We supply training kits to a big car maker's apprentice schools. They want a small wheeled robot car to teach programming on: it follows a line, stops short of obstacles and streams video from a camera that can look around. Plan for 6,000 a year. Their buyers reopen the price every year, so parts and assembly should land near €45 without the computer and camera. Where we can, let's use bought parts that more than one supplier makes.

The schools already have the computer and the camera, so those are fixed. One is a Raspberry Pi 3 Model B: 85 x 56 mm, holes on 58 x 49 mm, USB sockets 16 mm high. The other is a 32 mm square module with an M12 lens and a 250 mm flat cable. The camera should turn at least 80 degrees to each side, 60 down and 70 up. Wherever it points, the car has to turn on the spot between walls 140 mm apart and stay under 160 mm tall, or it won't fit their course. Keep it under 360 g.

It drives indoors on dry floors at 1 m/s or better. The course has mats 1.5 mm thick and ramps of 1 in 30, and it mustn't get stuck with its wheels spinning in the air. Power is a 7.4 V rechargeable battery, 6 W on average, 0.8 hours per charge; the schools charge cells on their own racks, outside the car. Apprentices build it from the kit with hand tools, without soldering or glue, and they will want spare parts.

**Design reasoning**

### What the course asks for

I work at the mass limit: 360 g, or 3.5 N.

- **Ramp:** 3.5 / 30 = 0.12 N, plus 5% rolling drag of 0.18 N. On two 42 mm wheels that is 0.30 × 0.021 / 2 = 0.003 N m each.
- **Grip limit:** with friction of 0.8, a tyre slips at 0.8 × 3.5 × 0.021 / 2 = 0.029 N m.
- **Tilt:** the moving head, taken as 30 g all at the lens face 42.6 mm out, asks for 0.013 N m.
- **Energy:** 6 W for 0.8 h is 4.8 Wh.

### A circle drawn round the computer

The computer is the largest thing aboard. With its sockets it reaches 54.5 mm from the centre, which gives a 110 mm round deck. A round car can also turn where it stands.

| Choice | Taken | Alternative | Why the alternative loses |
|---|---|---|---|
| Frame | The two circuit boards, 1.6 mm thick | Two 3 mm ABS plates carrying smaller boards | The plates add about 53 g to an estimated 320 g, and two more pieces to pay for |
| Wheels | In notches in the lower deck | Outside a full disc | They sweep a circle of about 157 mm; the gap is 140 |
| Computer | Hung under the upper deck | On top, with a third plate for the head | It gains a plate of 28 g and four posts, which uses up most of the 40 g between an estimated 320 g and the limit |
| Cells | Two 14500, crosswise behind the motors | Two 18650 | 65 mm cells don't fit between notches 63 apart, and behind the notches there is 30 mm for 37 mm of cells |

The price aim settles the frame: the boards are needed anyway, so they also carry the load. With half the weight on one caster 47.4 mm from the axle, the 63 mm neck between the notches sees 1.75 × 47.4 / (63 × 1.6² / 6) = 3 MPa; FR4 bears over 300.

The 38 mm posts follow from the stack: cells on their holder floor 15.7, a gap of 3.9 for the ribbon and solder, computer board 1.4, spacers 17. The spacers leave 1 mm over the USB sockets.

### Drive, and tyres that keep the floor

Each wheel has an N20 gearmotor, 30:1, 600 rpm at 6 V. That is π × 0.042 × 10 = 1.32 m/s unloaded, and about 1.26 with rolling drag. A 100:1 box would give 0.4 m/s.

| Axis | Needs | Has |
|---|---|---|
| Wheel | 0.003 N m on the ramp | 0.011 steady, 0.042 stalled |
| Pan | 0.004 N m to bring 50 g at 30 mm to 500°/s in 0.1 s | 0.05 steady, 0.15 stalled |
| Tilt | 0.013 N m | 0.05 steady, 0.15 stalled |

Stall torque is above the grip limit, so a blocked car slips its tyres before the motors stall. The hub reaches back over the gearbox, so the tyre's middle is only 3.4 mm beyond the bush. At 1.8 N a wheel, that bends the 3 mm shaft with 6 N mm, or about 2 MPa.

Two fixed casters level with the wheels would lift the tyres at the foot of a ramp. I set both 12 mm balls 1.4 mm high. The car leans onto one and the other stands 2.8 mm clear, or 1.8 with tolerances at their worst. A mat needs 1.5 and the ramp 47.4 / 30 = 1.6.

### A head with a cable through it

Two SG90 servos move the camera. The pan servo stands shaft down, clamped between two yoke halves, with its horn screwed into a foot on the deck. The tilt servo rides on the camera cradle. Its horn sits in the right arm, and a 4 mm peg on the left arm carries the other side.

The flat cable must pass between the servos. The tilt servo's ear sweeps a radius of 12.1 mm, and the pan servo's corner is 14.2 mm from the same axis, so 2 mm stays open. The cable rounds the cradle's lower edge, arches over the pan servo and drops through a slot behind the foot. Its spare length lies folded below; full pan and tilt draw an estimated 40 mm from it, still to be tested. The servo leads use the same slot.

### Current between two decks

The cells feed a 3 A fuse, the lower deck's motor bridge and a 20-way ribbon to the upper deck. Three ribbon ways carry battery plus, at 1 A each. Each deck makes its own 5 V and 3.3 V. Five sensors, 14 mm apart, look down at the line; two look ahead, turned 12° outwards. Motors plug in with two-way connectors. The fuse, bridge and converters aren't in the model yet.

### Pieces and how they are made

At 6,000 to 12,000 of each, moulds pay for themselves on the plastic pieces.

| Piece | Material | Process | What it asks of the shape |
|---|---|---|---|
| Decks | FR4 | Etched, drilled, routed | Flat; rounded inner corners |
| Motor clamp | ABS | Injection moulding | Draft; open arch |
| Wheel hub | ABS | Injection moulding | Parting line under the tyre |
| Tyre | Natural rubber | Compression moulding | Parts in the centre groove; stretches off its mandrel |
| Caster seat | Acetal, to slide on steel | Injection moulding | Roof windows that form the lips |
| Pan foot, yoke halves | ABS | Injection moulding | Thin walls, drafted pockets |
| Camera cradle | ABS | Injection moulding, one slide | Windows behind the barbs |

Motors, servos, cells with holder, balls, brass posts, connectors and screws are bought.

### Building it and getting back in

1. Boards arrive with everything soldered, and the motors with their leads on.
2. Motors, clamps, casters, wheels, posts and cells go on the lower deck.
3. Foot, head and computer go on the upper deck, and the flat cable and servo leads pass through the slot and are plugged in below. A 5 mm hole lets a driver reach the pan horn's centre screw from below, before the computer covers it.
4. The ribbon is plugged in with the decks side by side. The upper deck then folds over and takes four M3 screws.
5. The camera is plugged onto its flat cable and clips in last.

Tyres stretch off and wheels pull off without opening the car.

### Check against the brief

| Target | Verdict |
|---|---|
| Turn within 140 mm | Met: 125 mm at the worst pan and tilt |
| Under 160 mm tall | Met: 143 mm with the lens 68° up; 126.5 looking ahead |
| Under 360 g | To be tested: estimated 320 g |
| 1 m/s | To be tested: 1.26 m/s worked out at 6 V |
| Mats and ramps | Met on clearance at one edge, 1.8 mm against 1.6; wheels in a gap between two mats need 3.0 and have 2.8, so the balls must sit at least 2 mm high, tolerances included, unless the buyer rules such gaps out; the loaded ball's climb onto a mat is to be tested |
| Camera 80° / 60° / 70° | Met: 90° each side, 70° down, 80° up; the cable's slide at full travel is to be tested |
| 7.4 V, 6 W, 0.8 h | To be tested: 7.4 × 0.8 Ah = 5.9 Wh, or 0.99 h at 6 W before losses; missed in steady driving, at 7.4 × 1.3 = 9.6 W |
| Given computer and camera | Met: holes on 58 × 49 mm, 17 mm for 16 mm sockets, clips for a 32 mm board, 250 mm of cable |
| Line, obstacles, video | Sensors and camera fitted; to be tested on the course. Obstacles open: stopping from 1 m/s takes 1² / (2 × 0.8 × 9.8) = 0.064 m, and the ST188 sees about 0.013; a longer-range sensor must be added |
| Indoors, dry | Met; nothing is sealed, and dry floors don't ask for it |
| Charging outside | Open: the cells lift out, but four screws and the upper deck come off first; the buyer must be asked if that suits |
| Hand tools, no solder or glue; spares | Met: screws, snaps and plugs |
| More than one supplier | Met for motors, servos, cells and screws; chips, sensors and the 38 and 17 mm standoffs to be checked |
| 6,000 a year | Moulds and bought units suit it; output and deliveries to be confirmed |
| €45 | Not costed, parts and assembly must be priced before release; boards as frame, hobby drives and a single slide among the injection moulds serve it |

These weak spots stay open:

- Steady driving draws about 1.3 A, which empties the cells in 0.8 / 1.3 = 0.6 h. For 0.8 h the draw must fall to 1.0 A, or the cells hold 1.04 Ah; an average of 6 W allows only 6 / 7.4 = 0.81 A.
- The wheels have no encoders, so straight running depends on the line or the camera; drift is to be measured.
- The lens stands 2 mm ahead of the deck, 5.5 when 22° down, and meets a wall first; it needs a bumper that reaches further.
- The pan servo's own plain bearing carries the whole head; its wear needs a trial.

design.py (build123d, millimetres) builds the pieces and their assembly, and ends with product, the parts list, where each made piece names the folder of its shop programs. Its other words: bodies: what moves as one, the first standing still; joins: how the copies of a body hold; joints: a tree, each at 0 in the pose drawn; holds_by: the pair that keeps a setting, or hand, or load; flexible: thin and springy; rolls: how it runs on the floor; cables: drawn only; order: each copy with the way it comes from, and how far; show: about six seconds of the product at work; slack: loose by nature, but captive; along: threaded on before the wire is fixed; in_place: wound, tied or threaded where it sits; yearly: how many are made in a year; spec: the ratings, loads, sizes and flows of such a product; drives: what moves each axis; tools: tool points with their payload. Part 1 of 3:

FILE: design.py
"""Pi: a two-deck round robot with two driven wheels and a pan-tilt camera. x right, y forward, z up."""
import math

from build123d import *


UP = (Align.CENTER, Align.CENTER, Align.MIN)
DOWN = (Align.CENTER, Align.CENTER, Align.MAX)
SIDES = (-1, 1)  # left, right
DRAFT = 0.6  # degrees, on ribs and in pockets
SHUT_DRAFT = 2.2  # degrees, where the halves of a mould close on each other
LEAD_IN = 0.3
PITCH = 2.54  # of all pin headers
PIN, PIN_HOLE, PIN_TAIL, PIN_GRIP = 0.64, 1.0, 2.8, 0.04

# Screws: thread, length, head diameter, head height
POST_SCREW = (3, 6, 5.6, 2.4)  # ISO 7045
SPACER_SCREW = (2.5, 6, 5, 2.1)  # ISO 7045
M2_SCREW, FOOT_SCREW = ((2, length, 4, 1.6) for length in (6, 5))  # ISO 7045
MOUNT_TAPPER, SHORT_TAPPER, LONG_TAPPER, YOKE_TAPPER = ((2, length, 3.8, 1.66) for length in (5, 6, 8, 16))
ARM_TAPPER, HORN_TAPPER = ((1.2, length, 2.3, 1) for length in (3, 4))
THREAD_PITCH = {1.6: 0.35, 2.5: 0.45, 3: 0.5, 12: 0.5}
NUT_AF, NUT_H = 4, 1.6  # ISO 4032 M2
M2_CLEAR, M25_CLEAR, M3_CLEAR, TAPPER_PILOT, HORN_CLEAR = 2.3, 2.8, 3.3, 1.6, 1.4

# N20 gearmotor
MOTOR_W, MOTOR_H, GEARBOX_L, CAN_L, CAP_L = 12, 10, 9, 15, 1.2
PLATE_T, MIDDLE_PLATE = 0.8, 5.4
SHAFT_D, SHAFT_FLAT, SHAFT_L, BUSH_D, BUSH_H = 3, 2.5, 9.9, 3.9, 0.6
TERMINAL_Y, TERMINAL_L = 3.5, 2
MOTOR_X = 39.5  # the gearbox's face

# Wheels
WHEEL_D, WHEEL_W, TRACK, WHEEL_TURN = 42, 19, 87, 126
AXLE_Z = WHEEL_D / 2
RIM_R, RIM_HALF, HUB_WALL = 13.5, 6.7, 1.6
BEAD_Z, BEAD_RIB_R, BEAD_RING_T, HUB_TEETH, TOOTH_H = 4.5, 14.8, 1.5, 12, 2
BOSS_D, BOSS_END = 6.2, -2.6
FACE_DISH, FACE_RING_R, POINTER_R, POINTER_W = 0.4, 3.7, 7.3, 0.8
HUB_PLAY, HUB_PRESS, CRUSH_RIBS, CRUSH_D = 0.1, 0.2, 5, 0.5  # on the diameter: the bore is free, its ribs are tight
TYRE_MOUTH_R, SHOULDER_R = 15, 3.2
TYRE_WALL, TYRE_STRETCH = 2.6, 0.4
BLOCKS, GROOVE_DEEP, GROOVE_ARC, CENTRE_GROOVE = 20, 0.9, 4.5, 0.8

# Decks and posts
DECK_D, DECK_T = 110, 1.6
NOTCH_X, NOTCH_L, NOTCH_R = 31.5, 50, 3
POST_X, POST_Y, POST_L, POST_AF, STUD_L, POST_NUT_L = 42, 29, 38, 5, 6, 6
THREAD_DEEP, DRILL_DEEP, RELIEF_D, RELIEF_L, HEX_CHAMFER = 6, 8.5, 2.3, 1.3, 0.4
LOWER_TOP = AXLE_Z - MOTOR_H / 2
LOWER_Z = LOWER_TOP - DECK_T
UPPER_Z = LOWER_TOP + POST_L
UPPER_TOP = UPPER_Z + DECK_T
POSTS = [(i * POST_X, j * POST_Y) for i in SIDES for j in SIDES]
SLOT_Y, SLOT_L, SLOT_W = -34.5, 18.6, 3.6
USB_ANGLE, USB_FLAT, USB_EDGE = 26, 54.85, 2.66  # the socket's flared mouth hangs over a short flat on the rim, so far ahead of its origin
DRIVER_HOLE = 5  # lets a driver reach the pan horn's screw

# Motor clamps
CLAMP_X, CLAMP_IN, CLAMP_OUT, CLAMP_W, CLAMP_H = 25.5, 6.8, 7.4, 14.8, 11.3
EAR_Y, EAR_D, EAR_H, NUT_SEAT, MOTOR_PLAY = 9.5, 6.2, 4, 2.2, 0.06
CLAMP_GAP = 0.2  # the roof lies on the motor while the ears stand this far off the deck; the screws draw them down
CLAMP_SCREWS = [(i * CLAMP_X, j * EAR_Y) for i in SIDES for j in SIDES]

# Casters
CASTER_Y, CASTER_SCREW_X, BALL_D = 47.4, 8, 12
# The robot rocks onto one ball, and the other stands 2.8 clear (1.8 with deck, seat and tyre at their worst),
# so the tyres keep the floor over a mat's edge or at the foot of a 3 degree ramp
CASTER_LIFT = 1.4
SEAT_D, SEAT_H, SEAT_EDGE, SEAT_SLIT, SEAT_SLIT_H = 14.8, 10.6, 0.5, 2, 7
SEAT_BOSS_D, SEAT_BOSS_H = 4.4, 7
BALL_PLAY, LIP, LIP_W = 0.1, 0.35, 4
SEAT_ROOF = LOWER_Z - CASTER_LIFT - BALL_D
CASTER_SCREWS = [(i * CASTER_SCREW_X, j * CASTER_Y) for j in SIDES for i in SIDES]

# Cell holder, for two 14500 cells
CELL_D, CELL_L, POLE_D, POLE_H = 14.5, 49.2, 5.6, 1.1  # IEC 60086 R6 at its thickest and shortest; the holder takes lengths up to 50.5
HOLDER_Y, HOLDER_L, HOLDER_W, HOLDER_H, HOLDER_FLOOR, HOLDER_END = -29, 59, 32.2, 17, 1.2, 2.4
BAY_Y, BAY_PLAY, SADDLE_X, RETURN_X, HOLDER_PEG_X, HOLDER_PEG_D = 7.7, 0.1, 15, 25.3, 20, 2.4
CELL_Z = HOLDER_FLOOR + CELL_D / 2
HOLDER_PEGS, HOLDER_PEG_HOLE = [(i * HOLDER_PEG_X, HOLDER_Y) for i in SIDES], HOLDER_PEG_D + 0.2
CONTACT_X, CONTACT_T, CONTACT_W, CONTACT_R, CONTACT_H = 27.7, 0.2, 6.8, 0.8, 15.6
CONTACT_BENDS, CONTACT_FLATS = (90, 74.5, 40), (0.25, 5.8, 1.6)  # top, leaf and tail; the leaves are drawn free, 48.2 apart, each 0.5 into the shortest cell
CONTACT_PIN, CONTACT_HOLE, CONTACT_EYE, CONTACT_EYE_Z = 1.6, 1.8, 2.5, 4
CATCH_W, CATCH, CATCH_Z, DIVIDER_BARB = 10, 0.75, 3.3, 1.2  # catch and divider leave 13 open over each cell, and hold one of 14 with about 5 N
SHOULDER_X, SHOULDER_T, SHOULDER_GAP, SHOULDER_LEAD = 23.9, 1.2, 7.4, 1.2  # they stand proud of the plus leaf, so only the plus pole reaches it
HOLDER_KNEE, HOLDER_LEAN, MARK_X, MARK_L = 10, 1.6, 19.8, 5
BRIDGE_H, WINDOW_W, WINDOW_Z, WINDOW_H = 15.2, 5, 5.6, 7.6
CONTACTS = [(i * (CONTACT_X + CONTACT_T / 2), HOLDER_Y + j * BAY_Y) for i in SIDES for j in SIDES]

# Raspberry Pi 3 Model B; its sizes are measured from the rear edge and the centre line
PI_L, PI_W, PI_T, PI_REAR, PI_EDGE, PI_HOLES_X, PI_HOLES_Y = 85, 56, 1.4, -39, 3.5, 49, 58
USB_STACKS, USB_STACK_H, NETWORK_X = (-19, -1), 16, 17.75
SPACER_L = USB_STACK_H + 1
PI_TOP = UPPER_Z - SPACER_L
PI_HOLES = [(i * PI_HOLES_X / 2, PI_REAR + PI_EDGE + y) for i in SIDES for y in (0, PI_HOLES_Y)]
GPIO_AT = (-PI_HOLES_X / 2, PI_REAR + PI_EDGE + PI_HOLES_Y / 2)
GPIO_BASE, GPIO_PIN, GPIO_TAIL, GPIO_SOCKET_H = 2.5, 6, 1.2, 13.5
CSI_AT, DSI_AT, FLAT_SOCKET_H = (16.5, PI_REAR + 45), (0, PI_REAR + 4), 5.5

# Parts on the decks: x, y and the angle about z
LOWER_HEADER_Y, UPPER_HEADER_Y = 25, -46.4
HEADER_L, HEADER_W, HEADER_H, HEADER_FLOOR, PLUG_H, RIBBON_Z = 33, 8.8, 8.9, 2.4, 12.6, 10.1  # IEC 60603-13
SONAR_Y, SERVO_HEADER_Y = 31.8, 22.2
LINE_SENSORS = [(14 * k, 35.5, 0) for k in range(-2, 3)]
LINE_PINS = [(i * 2, j * PITCH / 2) for j in SIDES for i in SIDES]
OBSTACLE_SENSORS = [(i * 21.6, 44.6, -i * 12) for i in SIDES]
OBSTACLE_PINS = [((k - 1.5) * 2, -5.2) for k in range(4)]
SENSOR_HOLE = 0.8
MOTOR_SOCKETS = [(i * 6, -6, 0) for i in SIDES]  # JST PH
MOTOR_PINS, MOTOR_PIN_HOLE, MOTOR_PLUG_H = [(-1, 0), (1, 0)], 0.75, 7.8
SWITCH_AT, SWITCH_TRAVEL = (-22, -44.5, -26), 2  # under the lower deck
BUZZER_AT, BUZZER_D, BUZZER_H, BUZZER_PINS = (-36.2, -20, 0), 9, 5.5, [(-2, 0), (2, 0)]
RECEIVER_AT, RECEIVER_PINS = (-22.8, -45.9, -30), [(k * PITCH, 0) for k in (-1, 0, 1)]
SMALL_PIN_HOLE = 0.9
JOYSTICK_AT = (32, -22.2, 45)
USB_AT = (*tuple(Vector(0, USB_EDGE - USB_FLAT).rotate(Axis.Z, USB_ANGLE))[:2], USB_ANGLE)

# SG90 servo, measured from the underside of its ears and from its output
SERVO_L, SERVO_W, SERVO_UP, SERVO_DOWN, SERVO_WALL, SERVO_CORNER = 22.8, 12.2, 6.7, 15.5, 0.8, 2
SERVO_EARS, SERVO_EAR_T, SERVO_HOLES, COLLAR_D, COLLAR_H, SERVO_PIN_X, SERVO_MOTOR_X = 32.3, 2.4, 27.8, 11.6, 4.3, -6.3, -12
SERVO_MID = SERVO_W / 2 - SERVO_L / 2
SERVO_EDGE, SERVO_NOTCH_R, SERVO_NOTCH_H, SERVO_SCREW_IN, SERVO_SCREW = 0.8, 3, 2.4, 1.25, (1, 18, 2, 0.9)
SERVO_CORNERS = [(SERVO_MID + i * SERVO_L / 2, j * SERVO_W / 2) for i in SIDES for j in SIDES]
SPLINE_D, SPLINE_H, SPLINE_TEETH, LEAD_Z, WIRE_D = 4.8, 3.2, 21, -11, 1.1
SPLINE_END = SERVO_UP + COLLAR_H + SPLINE_H
HORN_T, HORN_HUB_D, HORN_HUB_H, HORN_RECESS, HORN_TIP_D, HORN_PLAY = 1.4, 7, 4.1, 0.7, 4.2, 0.1
HORN_HOLES = [4.3 + 2 * k for k in range(5)]
HORN_SCREWS = HORN_HOLES[1::2]
CROSS_L, CROSS_W, CROSS_HOLES = 18, 4.4, (5, 7.2)  # the trimmed horn in the foot

# Pan foot
PAN_Y, FOOT_Y, FOOT_W, FOOT_L, FOOT_T, FOOT_R, FOOT_WALL = -2, -6.75, 32, 37.5, 3, 3, 1.6
RING_D, RING_H, FOOT_SCREW_SEAT = 23, 11, 1.3
FOOT_SCREW_IN = 3.3  # leaves a wall round the heads that the mould can fill
FOOT_SCREWS = [(i * (FOOT_W / 2 - FOOT_SCREW_IN), FOOT_Y + j * (FOOT_L / 2 - FOOT_SCREW_IN)) for i in SIDES for j in SIDES]
PAN_SERVO_Z = UPPER_TOP + FOOT_T + HORN_T + SPLINE_END  # the servos stay 2 mm apart at every tilt, and the camera cable slides between them

# Yoke, measured from the tilt axis
TILT_Y, TILT_Z = 14.5, 97.3
ARM_X, ARM_T, ARM_R, ARM_KNEE, ARM_FRONT = 16.3, 2.5, 4.7, (-15.4, 3.5), -4.4
BOX_X, BOX_BOTTOM, BOX_R, YOKE_FLOOR, YOKE_UNDER, YOKE_BEND, YOKE_HEEL = 9.3, -27.2, 1.5, -17.2, -19, -15.3, -17.5
BOX_Y = PAN_Y + SERVO_MID - TILT_Y
BOX_REAR = 2 * BOX_Y - ARM_FRONT
YOKE_WINDOW = [(-9.7, -13.6), (-9.7, -4.4), (-15.6, -4.4), (-26, -13.6)]
YOKE_RIBS, RIB_T = (-15, -29.5), 1.2
YOKE_SCREW_Z, YOKE_PITCH, DOWEL_Z, DOWEL_PITCH, DOWEL_D, DOWEL_L = -20.8, 30.8, -19.2, 26.4, 1.2, 1.6  # above the pan servo's ears
YOKE_JOINS, DOWELS = ([BOX_Y + j * pitch / 2 for j in SIDES] for pitch in (YOKE_PITCH, DOWEL_PITCH))
POCKET_H, POCKET_WALL, SERVO_PLAY = 1.6, 1, 0.1
YOKE_GAP = 0.2  # between the halves when both touch the servo; the screws draw it shut
PEG_D, PEG_L, PEG_PLAY, HORN_SCREW_SINK = 4, 2.8, 0.25, 1.1
TILT_SERVO_X = ARM_X - SPLINE_END

# Camera cradle, measured from the tilt axis
PLATE_Y, CRADLE_T, CRADLE_W, CRADLE_TOP, CRADLE_SHOULDER, CRADLE_R = 6.2, 2, 34.6, 29.2, 0.7, 7
APRON_W, APRON_BOTTOM, GUSSET_T, GUSSET_Y, GUSSET_TOP = 24, -10.9, 1.8, -2.4, 26.3
LUG_X, LUG_T, LUG_R, LUG_TOP = -16.65, 1.8, 4.3, 17
CRADLE_EDGE, EJECTOR_X, EJECTOR_Z, EJECTOR_D = 0.6, 10.4, 24, 5.5
CLIP_W, CLIP_L, CLIP_WINDOW_X, CLIP_WINDOW_W, CLIP_WINDOW_L = 15.4, 12.2, 11.3, 3.9, 14.4
BARB, BARB_W, BARB_RISE, CLIP_SQUEEZE = 0.7, 8, 0.2, 0.04  # 5 N spreads a clip by hand; the barb is too near square for a pull to open it
CRADLE_TABS, TAB_L, TAB_T = ((15, 27.2), (11, -4.5)), 3, 2  # width and height of each
REST_X, REST_W, REST_T = 10, 8, 1.3  # two ribs that the camera's back lies on
PLATE_FRONT = PLATE_Y + CRADLE_T
EAR_HOLES = [-SERVO_MID + j * SERVO_HOLES / 2 for j in SIDES]

# Camera: a 32 mm board with an M12 x 0.5 lens
CAMERA_Y, CAMERA_Z, CAMERA_W, CAMERA_T, CAMERA_HOLES = 15.8, 10.7, 32, 1.6, 28
MOUNT_W, MOUNT_H, BARREL_D, BARREL_END, LENS_D, LENS_START, LENS_END = 16, 10, 14, 18.8, 14, 20, 25.2
LOCK_SCREW_Z, MOUNT_SCREWS, FLAT_W, FLAT_PITCH, FLAT_SOCKET_T = 16.2, 20, 16, 1, 2.5
LENS_THREAD, GLASS_D, LOCK_SCREW = 12, 5.6, (1.6, 2.4, 3.2, 1.3)
CLIP_Z = CAMERA_Z + 1.6

# The ribbon between the decks, and its way as y and z
RIBBON_PITCH, RIBBON_T, RIBBON_BEND = 1.27, 1, 4
RIBBON_WAY = [(LOWER_HEADER_Y + 2, LOWER_TOP + RIBBON_Z), (LOWER_HEADER_Y - 7, LOWER_TOP + RIBBON_Z), (-6, 32.5), (-53, 32.5), (-54.4, UPPER_Z - RIBBON_Z), (UPPER_HEADER_Y + 2, UPPER_Z - RIBBON_Z)]


def slope(degrees):
    return math.tan(math.radians(degrees))


def pin_grid(columns, rows):
    """Pin places of a header about its middle, the columns along x."""
    return [((i - (columns - 1) / 2) * PITCH, (j - (rows - 1) / 2) * PITCH) for i in range(columns) for j in range(rows)]


def facing(origin, z_dir, x_dir=None):
    return Plane(origin=origin, z_dir=z_dir, x_dir=x_dir).location


def hanging(x, y, z):
    return Location((x, y, z), (180, 0, 0))


def on_deck(at, z, under=False):
    """Where a part stands on a deck, or hangs under it."""
    return Location((at[0], at[1], z), (0, 0, at[2])) * Location((0, 0, 0), (180 * under, 0, 0))


def pins_of(at, pins, under=False):
    return [tuple((on_deck(at, 0, under) * Location((x, y, 0))).position)[:2] for x, y in pins]


LOWER_HOLES = [
    (M3_CLEAR, POSTS),
    (M2_CLEAR, CLAMP_SCREWS + CASTER_SCREWS),
    (HOLDER_PEG_HOLE, HOLDER_PEGS),
    (CONTACT_HOLE, CONTACTS),
    (PIN_HOLE, pins_of((0, LOWER_HEADER_Y, 0), pin_grid(10, 2)) + pins_of((0, SONAR_Y, 0), pin_grid(4, 1))),
    (SENSOR_HOLE, [p for at in LINE_SENSORS for p in pins_of(at, LINE_PINS)] + [p for at in OBSTACLE_SENSORS for p in pins_of(at, OBSTACLE_PINS)]),
    (MOTOR_PIN_HOLE, [p for at in MOTOR_SOCKETS for p in pins_of(at, MOTOR_PINS)]),
]
UPPER_HOLES = [
    (M3_CLEAR, POSTS),
    (M25_CLEAR, PI_HOLES),
    (M2_CLEAR, FOOT_SCREWS),
    (DRIVER_HOLE, [(0, PAN_Y)]),
    (PIN_HOLE, pins_of((0, UPPER_HEADER_Y, 0), pin_grid(10, 2)) + pins_of((*GPIO_AT, 90), pin_grid(20, 2)) + pins_of((0, SERVO_HEADER_Y, 0), pin_grid(6, 1))),
    (SMALL_PIN_HOLE, pins_of(BUZZER_AT, BUZZER_PINS) + pins_of(RECEIVER_AT, RECEIVER_PINS)),
]


# ---------------------------------------------------------------- frame

def make_lower_deck():
    with BuildPart() as deck:
        with BuildSketch():
            Circle(DECK_D / 2)
            with Locations(*[(i * (NOTCH_X + DECK_D / 4), 0) for i in SIDES]):
                RectangleRounded(DECK_D / 2, NOTCH_L, NOTCH_R, mode=Mode.SUBTRACT)  # wheel notches
        extrude(amount=DECK_T)
        for d, places in LOWER_HOLES:
            with Locations(*places):
                Hole(d / 2)
    return deck.part


def make_upper_deck():
    with BuildPart() as deck:
        with BuildSketch():
            Circle(DECK_D / 2)
            with Locations((0, SLOT_Y)):
                RectangleRounded(SLOT_L, SLOT_W, 1, mode=Mode.SUBTRACT)  # for the camera cable and the servo leads
            with PolarLocations(USB_FLAT, 1, start_angle=USB_ANGLE - 90):
                Rectangle(1, DECK_D, align=(Align.MIN, Align.CENTER), mode=Mode.SUBTRACT)  # flat for the USB socket
        extrude(amount=DECK_T)
        for d, places in UPPER_HOLES:
            with Locations(*places):
                Hole(d / 2)
    return deck.part


def hexagon_bar(af, length, edge):
    """A length of hexagon with turned ends, standing on z = 0."""
    with BuildPart() as bar:
        Cylinder(af / 2 + edge, length, align=UP)
        chamfer(bar.edges().filter_by(GeomType.CIRCLE), edge)
        with BuildSketch():
            RegularPolygon(af / 2, 6, major_radius=False)
        extrude(amount=length, mode=Mode.INTERSECT)
    return bar.part


def tapped_hole(d):
    """The blind thread in a post's end, from z = 0 down."""
    core = (d - THREAD_PITCH[d]) / 2
    with BuildPart() as hole:
        with BuildSketch(Plane.XZ):
            Polygon((0, 0), (0, -DRILL_DEEP - core / slope(59)), (core, -DRILL_DEEP), (core, -THREAD_DEEP), (d / 2, -THREAD_DEEP), (d / 2, 0), align=None)
        revolve(axis=Axis.Z)
    return hole.part


def make_deck_post():
    with BuildPart() as post:
        add(hexagon_bar(POST_AF, POST_L, HEX_CHAMFER))
        Cylinder(RELIEF_D / 2, RELIEF_L, align=DOWN)
        with Locations((0, 0, -RELIEF_L)):
            Cylinder(POST_SCREW[0] / 2, STUD_L - RELIEF_L, align=DOWN)  # M3 stud
        chamfer(post.edges().group_by(Axis.Z)[0], HEX_CHAMFER)
        with Locations((0, 0, POST_L)):
            add(tapped_hole(POST_SCREW[0]), mode=Mode.SUBTRACT)
    return post.part


def make_post_nut():
    with BuildPart() as nut:
        add(hexagon_bar(POST_AF, POST_NUT_L, HEX_CHAMFER))
        Hole(POST_SCREW[0] / 2)  # M3 through
    return nut.part


def make_computer_spacer():
    with BuildPart() as spacer:
        add(hexagon_bar(POST_AF, SPACER_L, HEX_CHAMFER))
        Hole((SPACER_SCREW[0] - THREAD_PITCH[SPACER_SCREW[0]]) / 2)  # bored through
        with Locations(Location((0, 0, SPACER_L)), Location((0, 0, 0), (180, 0, 0))):
            Hole(SPACER_SCREW[0] / 2, THREAD_DEEP)  # M2.5 at each end
    return spacer.part


# ---------------------------------------------------------------- wheel drives

def make_motor_clamp():
    """Its ears' underside is z = 0, the motor's axis along x and its gearbox at +x."""
    plate = MOTOR_X - GEARBOX_L - CLAMP_X
    half, roof, middle = MOTOR_W / 2 + MOTOR_PLAY, MOTOR_H - CLAMP_GAP, (CLAMP_OUT - CLAMP_IN) / 2
    foot, lean = half + MOTOR_H / 2 * slope(DRAFT), MOTOR_H * slope(DRAFT)
    with BuildPart() as clamp:
        with BuildSketch(Plane.YZ):
            Trapezoid(CLAMP_W, CLAMP_H, 90 - DRAFT, align=(Align.CENTER, Align.MIN))
        extrude(amount=CLAMP_W, both=True)
        fillet(clamp.edges().filter_by(Axis.X).group_by(Axis.Z)[-1], 0.8)
        with BuildSketch(Plane.XZ):
            with Locations((middle, 0)):
                Trapezoid(CLAMP_IN + CLAMP_OUT, CLAMP_H + 1, 90 - SHUT_DRAFT, align=(Align.CENTER, Align.MIN))
        extrude(amount=CLAMP_W, both=True, mode=Mode.INTERSECT)
        with BuildSketch():
            SlotCenterToCenter(2 * EAR_Y, EAR_D, rotation=90)
        extrude(amount=EAR_H, taper=DRAFT)  # ears
        with BuildSketch(Plane.YZ.offset(plate - 0.05)):  # room for the can, whose corners stop the gearbox
            corner = [(foot, 0), (foot - lean * 0.8, roof - 2), (half - 1.6, roof)]
            Polygon(*corner, *[(-y, z) for y, z in corner[::-1]], align=None)
        extrude(amount=-CLAMP_W, mode=Mode.SUBTRACT)
        with BuildSketch(Plane.YZ.offset(plate - 0.05)):  # room for the gearbox
            Trapezoid(2 * foot + 0.1, roof, 90 - DRAFT, align=(Align.CENTER, Align.MIN))
        extrude(amount=CLAMP_W, mode=Mode.SUBTRACT)
        with Locations((plate + PLATE_T + 0.15, 0, roof)):
            Box(0.9, 5, 0.9, align=(Align.MIN, Align.CENTER, Align.MAX))  # rib ahead of the gearbox's rear plate
        with BuildSketch(Plane.XY.offset(NUT_SEAT)):
            with Locations(*[(0, j * EAR_Y) for j in SIDES]):
                RegularPolygon(NUT_AF / 2 + 0.03, 6, major_radius=False)  # nut traps
        extrude(amount=EAR_H - NUT_SEAT, mode=Mode.SUBTRACT)
        with Locations(*[(0, j * EAR_Y) for j in SIDES]):
            Hole(M2_CLEAR / 2)
    return clamp.part


def make_wheel_hub():
    """The wheel's middle plane is z = 0, its outer face +z."""
    ring, web, bore = BEAD_RING_T - BEAD_Z, RIM_HALF - HUB_WALL, SHAFT_D + HUB_PLAY
    inner = RIM_R - HUB_WALL
    with BuildPart() as hub:
        with BuildSketch(Plane.XZ):
            Polygon((0, BOSS_END), (BOSS_D / 2 - (web - BOSS_END) * slope(DRAFT), BOSS_END), (BOSS_D / 2, web), (inner - 0.1, web), (inner + 0.1, -RIM_HALF - TOOTH_H),
                    (RIM_R - 0.25, -RIM_HALF - TOOTH_H), (RIM_R - 0.04, -RIM_HALF), (RIM_R, -BEAD_Z), (BEAD_RIB_R, -BEAD_Z), (BEAD_RIB_R - 0.05, ring), (RIM_R, ring),
                    (RIM_R - (RIM_HALF - ring) * slope(DRAFT), RIM_HALF), (inner, RIM_HALF), (inner - FACE_DISH, RIM_HALF - FACE_DISH),
                    (FACE_RING_R + 0.2, RIM_HALF - FACE_DISH), (FACE_RING_R - 0.2, RIM_HALF), (0, RIM_HALF), align=None)
        revolve(axis=Axis.Z)
        with BuildSketch(Plane.XY.offset(RIM_HALF - FACE_DISH)):  # a pointer opposite the bore's flat
            with Locations((0, -(POINTER_R + bore / 2 + 0.1) / 2)):
                SlotOverall(POINTER_R - bore / 2 - 0.1, POINTER_W, rotation=90)
        extrude(amount=FACE_DISH + 0.15, taper=10)
        with BuildSketch(Plane.XY.offset(ring)):  # ribs between the tyre's beads
            with PolarLocations(BEAD_RIB_R - 1.15, HUB_TEETH):
                Rectangle(2, RIB_T)
        extrude(amount=BEAD_Z - ring, taper=DRAFT)
        with BuildSketch(Plane.XY.offset(web)):  # spokes behind the face
            with PolarLocations((inner + BOSS_D / 2) / 2, 6):
                Rectangle(inner - BOSS_D / 2 + 1, 1.1)
        extrude(amount=-2.5, taper=1)
        with BuildSketch(Plane.XY.offset(-RIM_HALF)):  # gaps between the teeth on the inner edge
            with PolarLocations(RIM_R - HUB_WALL / 2, HUB_TEETH):
                Rectangle(2 * HUB_WALL, 3)
        extrude(amount=-TOOTH_H, mode=Mode.SUBTRACT)
        with BuildSketch(Plane.XY.offset(BOSS_END)):  # D bore for the N20's 3 mm shaft: the flat carries the torque
            Circle(bore / 2)
            with Locations((0, SHAFT_FLAT - SHAFT_D / 2)):
                Rectangle(SHAFT_D, SHAFT_D, align=(Align.CENTER, Align.MIN), mode=Mode.SUBTRACT)
        extrude(amount=RIM_HALF - BOSS_END, mode=Mode.SUBTRACT)
        with BuildSketch(Plane.XY.offset(RIM_HALF)):  # crush ribs push the shaft against the flat and hold the wheel on
            with PolarLocations((SHAFT_D - HUB_PRESS + CRUSH_D) / 2, CRUSH_RIBS, start_angle=150, angular_range=240, endpoint=True):
                Circle(CRUSH_D / 2)
        extrude(amount=BOSS_END + 1 - RIM_HALF)
        with Locations((0, 0, BOSS_END)):
            Cone(bore / 2 + LEAD_IN, bore / 2 - 0.7, 0.7 + LEAD_IN, align=UP, mode=Mode.SUBTRACT)
    return hub.part


def tyre_outline(inset):
    """Half a section through the tyre's tread and sidewalls, so far under its skin."""
    with BuildSketch(Plane.XZ) as outline:
        Rectangle(WHEEL_D / 2 - inset, WHEEL_W - 2 * inset, align=(Align.MIN, Align.CENTER))
        fillet(outline.vertices().group_by(Axis.X)[-1], SHOULDER_R - inset)
    return outline.sketch


def make_tyre():
    bore, side, inside = RIM_R - TYRE_STRETCH, WHEEL_W / 2, WHEEL_D / 2 - TYRE_WALL
    hollow = [(bore, BEAD_Z), (BEAD_RIB_R, BEAD_Z), (TYRE_MOUTH_R + 1.4, side - TYRE_WALL), (inside - 0.7, side - TYRE_WALL), (inside, side - TYRE_WALL - 0.7)]
    mouth = [(0, side), (TYRE_MOUTH_R, side), (bore, RIM_HALF)]
    with BuildPart() as grooves:
        with BuildSketch(Plane.XZ):
            with Locations((WHEEL_D / 2 - SHOULDER_R + 0.4, 0)):
                Rectangle(SHOULDER_R, side + 1, align=(Align.MIN, Align.MIN))
        revolve(axis=Axis.Z, revolution_arc=GROOVE_ARC)
        revolve(tyre_outline(GROOVE_DEEP), axis=Axis.Z, mode=Mode.SUBTRACT)
    with BuildPart() as tyre:
        revolve(tyre_outline(0), axis=Axis.Z)
        with BuildSketch(Plane.XZ):
            Polygon(*[(r, -z) for r, z in mouth + hollow], *(mouth + hollow)[::-1], align=None)
            with Locations((WHEEL_D / 2, 0)):
                Rectangle(GROOVE_DEEP, CENTRE_GROOVE)
        revolve(axis=Axis.Z, mode=Mode.SUBTRACT)
        with PolarLocations(0, BLOCKS):
            add(grooves.part, mode=Mode.SUBTRACT)
        with PolarLocations(0, BLOCKS, start_angle=180 / BLOCKS + GROOVE_ARC):  # the second row, half a block on
            add(grooves.part, rotation=(180, 0, 0), mode=Mode.SUBTRACT)
    return tyre.part


def can_section():
    with BuildSketch() as section:
        Circle(MOTOR_W / 2)
        Rectangle(MOTOR_W + 1, MOTOR_H, mode=Mode.INTERSECT)
    return section.sketch


def make_gearmotor_can():
    """All parts of the N20 have the gearbox's face on z = 0 and the shaft toward +z."""
    with BuildPart() as can:
        extrude(Plane.XY.offset(-GEARBOX_L) * can_section(), amount=CAP_L - CAN_L)
        with BuildSketch(Plane.XZ):
            with Locations(*[(i * 1.6, -GEARBOX_L - CAN_L / 2) for i in SIDES]):
                SlotOverall(6, 0.8, rotation=90)  # dimples that hold the magnets
        extrude(amount=MOTOR_H, both=True, mode=Mode.SUBTRACT)
        with Locations((0, 0, -GEARBOX_L - CAN_L / 2)):
            Box(5, MOTOR_H - 0.5, 7)
    return can.part


def make_gearmotor_cap():
    end = -GEARBOX_L - CAN_L
    with BuildPart() as cap:
        extrude(Plane.XY.offset(end) * can_section(), amount=CAP_L)
        with Locations((0, 0, end)):
            Cylinder(2.5, 1.2, align=DOWN)  # rear bush
            with Locations(*[(i * TERMINAL_Y, 0) for i in SIDES]):
                Box(0.3, 1.5, TERMINAL_L, align=DOWN)
    return cap.part


def make_gearbox_frame():
    with BuildPart() as frame:
        with BuildSketch(Plane.XY.offset(-PLATE_T), Plane.XY.offset(-MIDDLE_PLATE), Plane.XY.offset(-GEARBOX_L)):
            RectangleRounded(MOTOR_W, MOTOR_H, 0.8)
        extrude(amount=PLATE_T)
        with Locations((0, 0, -MIDDLE_PLATE)):
            with Locations((MOTOR_W / 4 + 0.5, MOTOR_H / 4)):
                Box(MOTOR_W / 2, MOTOR_H / 2 + 1, PLATE_T, align=UP, mode=Mode.SUBTRACT)  # the long pinion passes here
        with Locations((4.5, -3.5), (-4.5, 3.5)):
            Cylinder(1.1, GEARBOX_L, align=DOWN)  # pillars
        Cylinder(BUSH_D / 2, BUSH_H, align=UP)
        Cylinder(SHAFT_D / 2 + 0.03, 2 * PLATE_T, mode=Mode.SUBTRACT)
        with Locations((-4.5, 0), (4.5, 0)):
            Cylinder(0.8, PLATE_T, align=DOWN, mode=Mode.SUBTRACT)  # M1.6, unused
    return frame.part


def toothed(radius, teeth):
    """A gear inside a bought unit: its teeth are notches in the pitch circle"""
    with BuildSketch() as gear:
        Circle(radius)
        with PolarLocations(radius, teeth):
            Rectangle(5 * radius / teeth, 3 * radius / teeth, mode=Mode.SUBTRACT)
    return gear.sketch


def gear_stack(steps):
    """Gears on one axis: radius, teeth, from z, to z."""
    with BuildPart() as stack:
        for radius, teeth, low, high in steps:
            if teeth:
                extrude(Plane.XY.offset(low) * toothed(radius, teeth), amount=high - low)
            else:
                with Locations((0, 0, low)):
                    Cylinder(radius, high - low, align=UP)
    return stack.part


def make_gearbox_gears():
    """Two compound gears of the 30:1 train, and the motor's pinion."""
    back = PLATE_T - GEARBOX_L
    with BuildPart() as gears:
        with Locations((-2.6, -1.8)):
            add(gear_stack([(2.15, 31, -7, -6.3), (1, 14, -6.3, -MIDDLE_PLATE), (0.4, 0, back, -7)]))
        with Locations((3, 1.8)):
            add(gear_stack([(2.1, 35, -6.3, -5.6), (1.05, 14, -5.6, -1.4), (0.4, 0, back, -6.3), (0.4, 0, -1.4, -PLATE_T)]))
        with Locations((0.2, -0.4)):
            add(gear_stack([(0.9, 16, back, -6.3)]))
    return gears.part


def make_gearmotor_shaft():
    with BuildPart() as shaft:
        add(gear_stack([(2.4, 34, -3.4, -1.6), (SHAFT_D / 2, 0, PLATE_T - MIDDLE_PLATE + 0.05, SHAFT_L)]))
        chamfer(shaft.edges().group_by(Axis.Z)[-1], 0.2)
        with Locations((0, SHAFT_FLAT - SHAFT_D / 2, TRACK / 2 + BOSS_END - MOTOR_X + 0.5)):
            Box(SHAFT_D, SHAFT_D, SHAFT_L, align=(Align.CENTER, Align.MIN, Align.MIN), mode=Mode.SUBTRACT)
    return shaft.part


def pilot_hole(deep):
    """What a drafted core pin leaves for a 2 mm tapping screw, from z = 0 down."""
    taper = deep * slope(DRAFT) / 2
    with BuildPart() as hole:
        Cone(TAPPER_PILOT / 2 - taper, TAPPER_PILOT / 2 + taper, deep, align=DOWN)
    return hole.part


def make_caster_seat():
    """Hangs under the deck, which is z = 0."""
    bore, ball = BALL_D / 2 + BALL_PLAY, -SEAT_ROOF - BALL_D / 2
    lip, mouth = BALL_D / 2 - LIP, bore + (SEAT_H + ball) * slope(DRAFT)
    root = bore - BALL_D / 2 * slope(DRAFT)
    with BuildPart() as lips:
        with BuildSketch(Plane.XZ):
            Polygon((mouth + 0.2, -SEAT_H), (mouth + 0.2, ball - 1.6), (bore + 0.03, ball - 1.6), (lip, ball - 2.4), (lip, ball - 2.7), (mouth - 0.1, -SEAT_H), align=None)
        revolve(axis=Axis.Z)
        with BuildSketch():
            Rectangle(LIP_W, SEAT_D)  # on the two sides that the bosses don't stiffen
        extrude(amount=-SEAT_H, mode=Mode.INTERSECT)
    with BuildPart() as seat:
        with BuildSketch():
            Circle(SEAT_D / 2 + SEAT_H * slope(DRAFT))
        extrude(amount=-SEAT_H, taper=DRAFT)
        chamfer(seat.edges().group_by(Axis.Z)[0], SEAT_EDGE)
        with BuildSketch():
            SlotCenterToCenter(2 * CASTER_SCREW_X, SEAT_BOSS_D)
        extrude(amount=-SEAT_BOSS_H, taper=DRAFT)
        with Locations((0, 0, -SEAT_ROOF)):
            Cone(mouth, root, SEAT_H - SEAT_ROOF, align=DOWN, mode=Mode.SUBTRACT)
        add(seat_slits(), mode=Mode.SUBTRACT)
        add(lips.part)
        add(lip_windows(), mode=Mode.SUBTRACT)
        with Locations(*[(i * CASTER_SCREW_X, 0) for i in SIDES]):
            add(pilot_hole(SEAT_BOSS_H), mode=Mode.SUBTRACT)
    return seat.part


def seat_slits():
    """Four slits above the caster's closed rim, as the blades of the mould that form them."""
    with BuildPart() as slits:
        with BuildSketch(Plane.XY.offset(-SEAT_SLIT_H)):
            with PolarLocations((BALL_D + SEAT_D) / 4, 4, start_angle=45):
                Rectangle((SEAT_D - BALL_D) / 2 + 0.6, SEAT_SLIT)
        extrude(amount=SEAT_SLIT_H, taper=-SHUT_DRAFT)
    return slits.part


def lip_windows():
    """The two blades of the mould that reach through the caster's roof to form the lips"""
    bore, ball, lip = BALL_D / 2 + BALL_PLAY, -SEAT_ROOF - BALL_D / 2, BALL_D / 2 - LIP
    with BuildPart() as windows:
        with BuildSketch(Plane.XZ):
            Polygon((lip, ball - 2.4), (bore + 0.04, ball - 1.58), (bore + 0.14, 0), (lip - 1, 0), (lip - 0.5, ball - 2.4), align=None)
        revolve(axis=Axis.Z)
        with BuildSketch(Plane.XZ):
            Polygon((-LIP_W / 2, ball - 2.7), (LIP_W / 2, ball - 2.7), (LIP_W / 2 + 0.5, 0), (-LIP_W / 2 - 0.5, 0), align=None)
        extrude(amount=SEAT_D, both=True, mode=Mode.INTERSECT)
    return windows.part


def make_caster_ball():
    with BuildPart() as ball:
        Sphere(BALL_D / 2)
    return ball.part


# ---------------------------------------------------------------- supply

def catch_wedge(section):
    """A section across the holder's rear and front wall, as wide as a catch."""
    with BuildPart() as wedge:
        with BuildSketch(Plane.YZ):
            Polygon(*section, align=None)
            mirror(about=Plane.YZ)
        extrude(amount=CATCH_W, both=True)
        with BuildSketch(Plane.XZ):
            Trapezoid(CATCH_W, HOLDER_H, 90 - SHUT_DRAFT, align=(Align.CENTER, Align.MIN))
        extrude(amount=HOLDER_W, both=True, mode=Mode.INTERSECT)
    return wedge.part


def catch_face():
    """A catch's inner face as y and z, from the deck to its barb."""
    wall = BAY_Y + CELL_D / 2
    return [(wall + 2 * BAY_PLAY, 0), (wall + BAY_PLAY, CELL_Z + 1), (wall - CATCH, CELL_Z + CATCH_Z)]


def catch_windows():
    """The floor is open under the barbs."""
    barb = catch_face()[-1]
    return catch_wedge([*catch_face(), (barb[0] - 1, barb[1]), (barb[0] - 1.6, 0)])


def make_cell_holder():
    """Stands on the deck, the cells along x; plus is at the right in the rear bay and at the left in the front one."""
    room_l, room_w, back = HOLDER_L - 2 * HOLDER_END, 2 * (BAY_Y + BAY_PLAY) + CELL_D, CONTACT_X + CONTACT_T
    plus_ends = [Location((0, -i * BAY_Y, 0), (0, 0, 90 - 90 * i)) for i in SIDES]
    barb_z = CELL_Z + CATCH_Z
    top = barb_z + 1.6
    with BuildPart() as shoulder:
        with BuildSketch(Plane.XZ):
            Polygon((SHOULDER_X, HOLDER_FLOOR), (CONTACT_X, HOLDER_FLOOR), (CONTACT_X, barb_z), (SHOULDER_X + SHOULDER_LEAD, barb_z), (SHOULDER_X, CELL_Z), align=None)
        extrude(amount=SHOULDER_T / 2, both=True)
    with BuildPart() as holder:
        with BuildSketch():
            Rectangle(HOLDER_L, HOLDER_W)
        extrude(amount=HOLDER_H, taper=DRAFT)
        with BuildSketch(Plane.XY.offset(HOLDER_H)):
            Rectangle(room_l + 0.3, room_w + 0.2)
        extrude(amount=HOLDER_FLOOR - HOLDER_H, taper=DRAFT, mode=Mode.SUBTRACT)
        with BuildSketch(Plane.XZ):  # the long walls end at the cells' middle
            Polygon((-RETURN_X, CELL_Z), (RETURN_X, CELL_Z), (RETURN_X + 1.6, HOLDER_H), (-RETURN_X - 1.6, HOLDER_H), align=None)
        extrude(amount=HOLDER_W, both=True, mode=Mode.SUBTRACT)
        with BuildSketch(Plane.YZ):  # the end walls: notch between the bays, leaning corners, and the dips over the contacts
            Polygon((0, 3), (0.6, 3), (0.9, CELL_Z), (2.6, CELL_Z + 4), (2.8, HOLDER_H), (0, HOLDER_H), align=None)
            Polygon((HOLDER_W / 2, HOLDER_KNEE), (HOLDER_W / 2, HOLDER_H), (HOLDER_W / 2 - HOLDER_LEAN, HOLDER_H), align=None)
            with Locations((BAY_Y, BRIDGE_H)):
                Rectangle(CONTACT_W + 0.5, HOLDER_H, align=(Align.CENTER, Align.MIN))
            mirror(about=Plane.YZ)
        extrude(amount=HOLDER_L, both=True, mode=Mode.SUBTRACT)
        with BuildSketch(Plane.XY.offset(HOLDER_FLOOR)):  # grooves that back the contacts' legs
            with Locations(*[(0, j * BAY_Y) for j in SIDES]):
                Rectangle(2 * back, CONTACT_W + 0.2)
        extrude(amount=HOLDER_H, mode=Mode.SUBTRACT)
        with Locations(*[facing((i * back, j * BAY_Y, 0), (i, 0, 0), (0, i, 0)) for i in SIDES for j in SIDES]):
            with Locations((0, WINDOW_Z)):
                Box(WINDOW_W, WINDOW_H, HOLDER_END, align=(Align.CENTER, Align.MIN, Align.MIN), mode=Mode.SUBTRACT)
            with Locations((0, HOLDER_FLOOR, HOLDER_L / 2 - back - 0.5)):
                Box(WINDOW_W + 1, BRIDGE_H, HOLDER_END, align=(Align.CENTER, Align.MIN, Align.MIN), mode=Mode.SUBTRACT)  # sunk panel round the window
            with Locations((0, 0, -0.45)):
                Box(CONTACT_PIN + 0.3, HOLDER_FLOOR, 1, align=(Align.CENTER, Align.MIN, Align.CENTER), mode=Mode.SUBTRACT)  # the solder pin passes here
            with Locations((0, CONTACT_EYE_Z)):  # a stud, riveted over the contact
                Cylinder(CONTACT_EYE / 2, CONTACT_T, align=DOWN)
                with Locations((0, 0, -CONTACT_T)):
                    Cylinder(CONTACT_EYE / 2 + 0.4, 0.5, align=DOWN)
        with BuildSketch(*[Plane.YZ.offset(i * SADDLE_X) for i in SIDES]):  # saddles
            with Locations((0, HOLDER_FLOOR)):
                Rectangle(room_w + 0.4, 3, align=(Align.CENTER, Align.MIN))
            with Locations(*[(j * BAY_Y, CELL_Z + BAY_PLAY) for j in SIDES]):
                Circle(CELL_D / 2 + BAY_PLAY, mode=Mode.SUBTRACT)
        extrude(amount=RIB_T / 2, both=True)
        with BuildSketch(Plane.YZ):  # the divider between the cells, barbed to both sides
            half = BAY_Y - CELL_D / 2 - BAY_PLAY
            Polygon((0, HOLDER_FLOOR), (half, HOLDER_FLOOR), (half, CELL_Z + 2), (DIVIDER_BARB, barb_z), (DIVIDER_BARB, barb_z + 0.3), (half, top), (0, top), align=None)
            mirror(about=Plane.YZ)
        extrude(amount=SADDLE_X, both=True)
        y = catch_face()[-1][0]
        add(catch_wedge([(y, CELL_Z - 1), (HOLDER_W / 2 - (CELL_Z - 1) * slope(DRAFT), CELL_Z - 1), (HOLDER_W / 2 - top * slope(DRAFT), top), (y + 1, top), (y, barb_z + 0.3)]))
        add(catch_windows(), mode=Mode.SUBTRACT)
        with Locations(*plus_ends):  # shoulders beside the plus contacts
            with Locations(*[(0, j * (SHOULDER_GAP + SHOULDER_T) / 2) for j in SIDES]):
                add(shoulder.part)
        with BuildSketch(Plane.XY.offset(HOLDER_FLOOR)):  # plus and minus, sunk in the floor
            with Locations(*plus_ends):
                with Locations(*[(i * MARK_X, 0) for i in SIDES]):
                    Rectangle(MARK_L, 1)
                with Locations((MARK_X, 0)):
                    Rectangle(1, MARK_L)
        extrude(amount=-0.3, mode=Mode.SUBTRACT)
        with Locations(*[(i * HOLDER_PEG_X, 0) for i in SIDES]):
            Cone(HOLDER_PEG_D / 2 - 0.15, HOLDER_PEG_D / 2, DECK_T, align=DOWN)
    return holder.part


def make_cell_contact():
    """The inside of its leg is x = 0 and the deck z = 0; the leaf hangs at -x."""
    r = CONTACT_R + CONTACT_T / 2
    with BuildPart() as contact:
        with BuildSketch(Plane.XZ):
            with BuildLine():
                run = Line((CONTACT_T / 2, -PIN_TAIL), (CONTACT_T / 2, CONTACT_H - CONTACT_R - CONTACT_T))
                for angle, length in zip(CONTACT_BENDS, CONTACT_FLATS):
                    bend = JernArc(run @ 1, run % 1, r, angle)
                    run = Line(bend @ 1, bend @ 1 + (bend % 1) * length)
            trace(line_width=CONTACT_T)
        extrude(amount=CONTACT_W / 2, both=True)
        with BuildSketch(Plane.YZ):
            with Locations(*[(j * (CONTACT_PIN + CONTACT_W) / 2, HOLDER_FLOOR) for j in SIDES]):
                Rectangle(CONTACT_W, 2 * PIN_TAIL, align=(Align.CENTER, Align.MAX))  # leaves the solder pin
            with Locations((0, CONTACT_EYE_Z)):
                Circle(CONTACT_EYE / 2)
        extrude(amount=CONTACT_T, mode=Mode.SUBTRACT)
    return contact.part


def make_cell():
    with BuildPart() as cell:
        Cylinder(CELL_D / 2, CELL_L - POLE_H, align=UP)
        fillet(cell.edges().filter_by(GeomType.CIRCLE), 0.6)
        with BuildSketch(Plane.XZ):
            with Locations((CELL_D / 2 + 0.7, CELL_L - 5)):
                Circle(1)  # crimp
        revolve(axis=Axis.Z, mode=Mode.SUBTRACT)
        Cylinder(POLE_D / 2, CELL_L, align=UP)  # plus pole
    return cell.part


# ---------------------------------------------------------------- pan-tilt head

def lead_in(outline, plane):
    """The chamfer at the mouth of a pocket of this outline, which opens toward the plane's z."""
    with BuildPart() as mouth:
        with BuildSketch(plane):
            add(outline)
        extrude(amount=-LEAD_IN, taper=45)
    return mouth.part


def cross_outline(play):
    with BuildSketch() as cross:
        SlotOverall(CROSS_L + 2 * play, CROSS_W + 2 * play)
        SlotOverall(CROSS_L + 2 * play, CROSS_W + 2 * play, rotation=90)
        Circle(HORN_HUB_D / 2 + play)
    return cross.sketch


def make_pan_foot():
    """Stands on the deck, the pan axis at its origin."""
    screws = [(x, y - PAN_Y) for x, y in FOOT_SCREWS]
    inner = RING_D / 2 - FOOT_WALL + 0.1
    with BuildPart() as foot:
        with BuildSketch():
            with Locations((0, FOOT_Y - PAN_Y)):
                RectangleRounded(FOOT_W, FOOT_L, FOOT_R)
        extrude(amount=FOOT_T, taper=1)
        fillet(foot.edges().group_by(Axis.Z)[-1], 0.4)
        with BuildSketch():
            Circle(RING_D / 2 + 0.1)
        extrude(amount=RING_H, taper=1)
        with Locations((0, 0, RING_H)):
            Cone(inner, inner + 0.1, RING_H - FOOT_T, align=DOWN, mode=Mode.SUBTRACT)
        with BuildSketch(Plane.XY.offset(FOOT_T)):  # a fence round the cross horn takes its torque
            add(cross_outline(HORN_PLAY + LEAD_IN + POCKET_WALL))
            add(cross_outline(HORN_PLAY), mode=Mode.SUBTRACT)
        extrude(amount=HORN_T)
        add(lead_in(cross_outline(HORN_PLAY + LEAD_IN), Plane.XY.offset(FOOT_T + HORN_T)), mode=Mode.SUBTRACT)
        with BuildSketch():  # cored from below
            with Locations((0, FOOT_Y - PAN_Y)):
                Rectangle(FOOT_W - 2 * FOOT_WALL, FOOT_L - 2 * FOOT_WALL)
            with Locations(*screws):
                Circle(FOOT_R + 0.4, mode=Mode.SUBTRACT)
        extrude(amount=FOOT_T - FOOT_WALL, mode=Mode.SUBTRACT)
        with Locations(*[(x, y, FOOT_T) for x, y in screws]):
            CounterBoreHole(M2_CLEAR / 2, M2_SCREW[2] / 2 + 0.1, FOOT_T - FOOT_SCREW_SEAT)
        Hole(DRIVER_HOLE / 2)
        with PolarLocations(CROSS_HOLES[1], 4):
            Hole(HORN_CLEAR / 2)
    return foot.part


def horn_outline(play):
    """The single-arm horn, its arm toward -x."""
    hub, tip, reach = HORN_HUB_D / 2 + play, HORN_TIP_D / 2 + play, HORN_HOLES[-1]
    lean = math.asin((hub - tip) / reach)
    s, c = math.sin(lean), math.cos(lean)
    with BuildSketch() as horn:
        with BuildLine():
            ThreePointArc((-hub * s, -hub * c), (hub, 0), (-hub * s, hub * c))
            Line((-hub * s, hub * c), (-reach - tip * s, tip * c))
            ThreePointArc((-reach - tip * s, tip * c), (-reach - tip, 0), (-reach - tip * s, -tip * c))
            Line((-reach - tip * s, -tip * c), (-hub * s, -hub * c))
        make_face()
    return horn.sketch


def yoke_section():
    """The inner face of a yoke half, as x and z: the floor, the slope and the arm."""
    inner, fall = ARM_X - ARM_T, slope(SHUT_DRAFT)
    return [(0, YOKE_FLOOR - (inner - 3) * fall), (inner - 3, YOKE_FLOOR), (inner, YOKE_FLOOR + 3), (inner, 2 * ARM_R)]

def yoke_blank():
    """A yoke half's side view, drawn out to its width; it lies at +x, with the tilt axis through its origin."""
    crown = math.atan2(ARM_KNEE[1], ARM_KNEE[0]) - math.acos(ARM_R / math.hypot(*ARM_KNEE))  # where the top edge leaves the round end
    top = (ARM_R * math.cos(crown), ARM_R * math.sin(crown))
    with BuildPart() as blank:
        with BuildSketch(Plane.YZ) as side:
            with BuildLine():
                Polyline((0, -ARM_R), (ARM_FRONT, -ARM_R), (ARM_FRONT, BOX_BOTTOM), (BOX_REAR, BOX_BOTTOM), (BOX_REAR, YOKE_HEEL), ARM_KNEE, top)
                ThreePointArc(top, (ARM_R, 0), (0, -ARM_R))
            make_face()
            fillet(side.vertices().group_by(Axis.Y)[0], BOX_R)
            fillet(side.vertices().sort_by_distance((*ARM_KNEE, 0))[0], 3)
            fillet(side.vertices().sort_by_distance((ARM_FRONT, -ARM_R, 0))[0], 1.8)
            offset(amount=ARM_X * slope(SHUT_DRAFT), kind=Kind.INTERSECTION)
        extrude(amount=ARM_X, taper=SHUT_DRAFT)
    return blank.part


def yoke_half():
    """What both halves share."""
    ears, heel = PAN_SERVO_Z - TILT_Z, ARM_X + YOKE_UNDER - YOKE_BEND
    with BuildPart() as half:
        add(yoke_blank())
        with BuildSketch(Plane.XZ):
            Polygon(*yoke_section(), (0, 2 * ARM_R), align=None)
            Polygon((BOX_X, 2 * BOX_BOTTOM), (ARM_X, 2 * BOX_BOTTOM), (ARM_X, YOKE_BEND), (heel, YOKE_UNDER), (BOX_X, YOKE_UNDER - 0.15), align=None)
        extrude(amount=-2 * BOX_REAR, both=True, mode=Mode.SUBTRACT)
        with BuildSketch(*[Plane.XZ.offset(-y) for y in YOKE_RIBS]):
            Polygon((BOX_X, YOKE_UNDER - 2.4), (heel - 0.3, YOKE_UNDER), (BOX_X, YOKE_UNDER), align=None)
        extrude(amount=RIB_T / 2, both=True)
        with BuildSketch(Plane.YZ.offset(ARM_X)) as window:
            Polygon(*YOKE_WINDOW, align=None)
            fillet(window.vertices(), 0.9)
        extrude(amount=-ARM_T - 1, taper=DRAFT, mode=Mode.SUBTRACT)
        grip = SERVO_W / 2
        play = 2 * SERVO_PLAY + 2 * grip * slope(DRAFT)
        seat = Plane.YZ.shift_origin((0, BOX_Y, ears - SERVO_EAR_T / 2))
        for length, height in ((SERVO_L + play, 16), (SERVO_EARS + play + 0.2, SERVO_EAR_T + play)):  # seat for the pan servo's case and ears
            with BuildSketch(seat):
                Rectangle(length, height)
            extrude(amount=grip, taper=DRAFT, mode=Mode.SUBTRACT)
            with BuildSketch(seat.offset(YOKE_GAP / 2)):
                Rectangle(length + 2 * LEAD_IN, height + 2 * LEAD_IN)
            extrude(amount=LEAD_IN + 0.1, taper=45, mode=Mode.SUBTRACT)
        split(bisect_by=Plane.YZ.offset(YOKE_GAP / 2))
    return half.part


def make_yoke_right():
    with BuildPart() as yoke:
        add(yoke_half())
        with BuildSketch(Plane.YZ.offset(ARM_X)):  # rim round the horn
            add(horn_outline(HORN_PLAY + POCKET_WALL))
            add(horn_outline(HORN_PLAY), mode=Mode.SUBTRACT)
        extrude(amount=POCKET_H)
        add(lead_in(horn_outline(HORN_PLAY + LEAD_IN), Plane.YZ.offset(ARM_X + POCKET_H)), mode=Mode.SUBTRACT)
        with Locations(Plane(origin=(ARM_X - ARM_T, 0, 0), x_dir=(0, -1, 0), z_dir=(-1, 0, 0))):
            Cone(HORN_HUB_D / 2 + 1.5 * HORN_PLAY, HORN_HUB_D / 2 + HORN_PLAY, ARM_T, align=DOWN, mode=Mode.SUBTRACT)
            with Locations(*[(r, 0) for r in HORN_SCREWS]):
                CounterBoreHole(HORN_CLEAR / 2, ARM_TAPPER[2] / 2 + 0.1, HORN_SCREW_SINK, ARM_T)
        with Locations(Plane(origin=(YOKE_GAP / 2, 0, 0), x_dir=(0, -1, 0), z_dir=(-1, 0, 0))):
            with Locations(*[(-y, YOKE_SCREW_Z) for y in YOKE_JOINS]):
                add(pilot_hole(YOKE_TAPPER[1] - BOX_X + 1), mode=Mode.SUBTRACT)
            with Locations(*[(-y, DOWEL_Z) for y in DOWELS]):
                Cylinder(DOWEL_D / 2, DOWEL_L, align=UP)
        chamfer(yoke.edges().group_by(Axis.X)[0], LEAD_IN)
    return yoke.part


def make_yoke_left():
    with BuildPart() as yoke:
        add(yoke_half())
        mirror(about=Plane.YZ, mode=Mode.REPLACE)
        with Locations(Plane.YZ.offset(-ARM_X)):
            Cylinder(PEG_D / 2, PEG_L, align=DOWN)  # the cradle's lug turns on it
        chamfer(yoke.edges().group_by(Axis.X)[0], 2 * LEAD_IN)
        with Locations(Plane.YZ):
            with Locations(*[(y, YOKE_SCREW_Z) for y in YOKE_JOINS]):
                Cone(YOKE_TAPPER[0] / 2 + 0.1, YOKE_TAPPER[0] / 2 + 0.2, BOX_X, align=DOWN, mode=Mode.SUBTRACT)
                with Locations((0, 0, -BOX_X)):
                    Cone(YOKE_TAPPER[2] / 2 + 0.3, YOKE_TAPPER[2] / 2 + 0.1, ARM_X - BOX_X, align=DOWN, mode=Mode.SUBTRACT)  # room for the head
            with Locations(*[(y, DOWEL_Z) for y in DOWELS]):
                Hole(DOWEL_D / 2 + 0.07, DOWEL_L + 0.4)
    return yoke.part


def clip_wedge(width):
    """The side view of a camera clip or of its barb, so wide at the back of the plate, run right across the cradle."""
    with BuildPart() as wedge:
        with BuildSketch(Plane.YZ):
            with Locations((PLATE_Y, CLIP_Z)):
                reach = CRADLE_T + CLIP_L
                narrow = width / 2 - reach * slope(SHUT_DRAFT)
                Polygon((0, -width / 2), (reach, -narrow), (reach, narrow), (0, width / 2), align=None)
        extrude(amount=CRADLE_W, both=True)
    return wedge.part


def clip_pair(outline, width):
    """An outline as x and y, on both sides of the cradle."""
    with BuildPart() as pair:
        with BuildSketch():
            Polygon(*outline, align=None)
            mirror(about=Plane.YZ)
        extrude(amount=CRADLE_TOP)
        add(clip_wedge(width), mode=Mode.INTERSECT)
    return pair.part


def clip_face():
    """A clip's inner face as x and y, from the back of the plate to the barb's edge."""
    grip, seat = CAMERA_W / 2 - CLIP_SQUEEZE, CAMERA_Y + CAMERA_T + 0.05
    return [(grip + (seat - PLATE_Y) * slope(DRAFT), PLATE_Y), (grip, seat), (grip - BARB, seat + BARB_RISE)]


def barb_tongues():
    """The steel that reaches through the plate's windows and forms the barbs; it leaves both ends of each clip rooted in the plate."""
    face = clip_face()
    return clip_pair([(CLIP_WINDOW_X + 1, PLATE_Y), *face, (CLIP_WINDOW_X + 1.8, face[-1][1])], BARB_W)
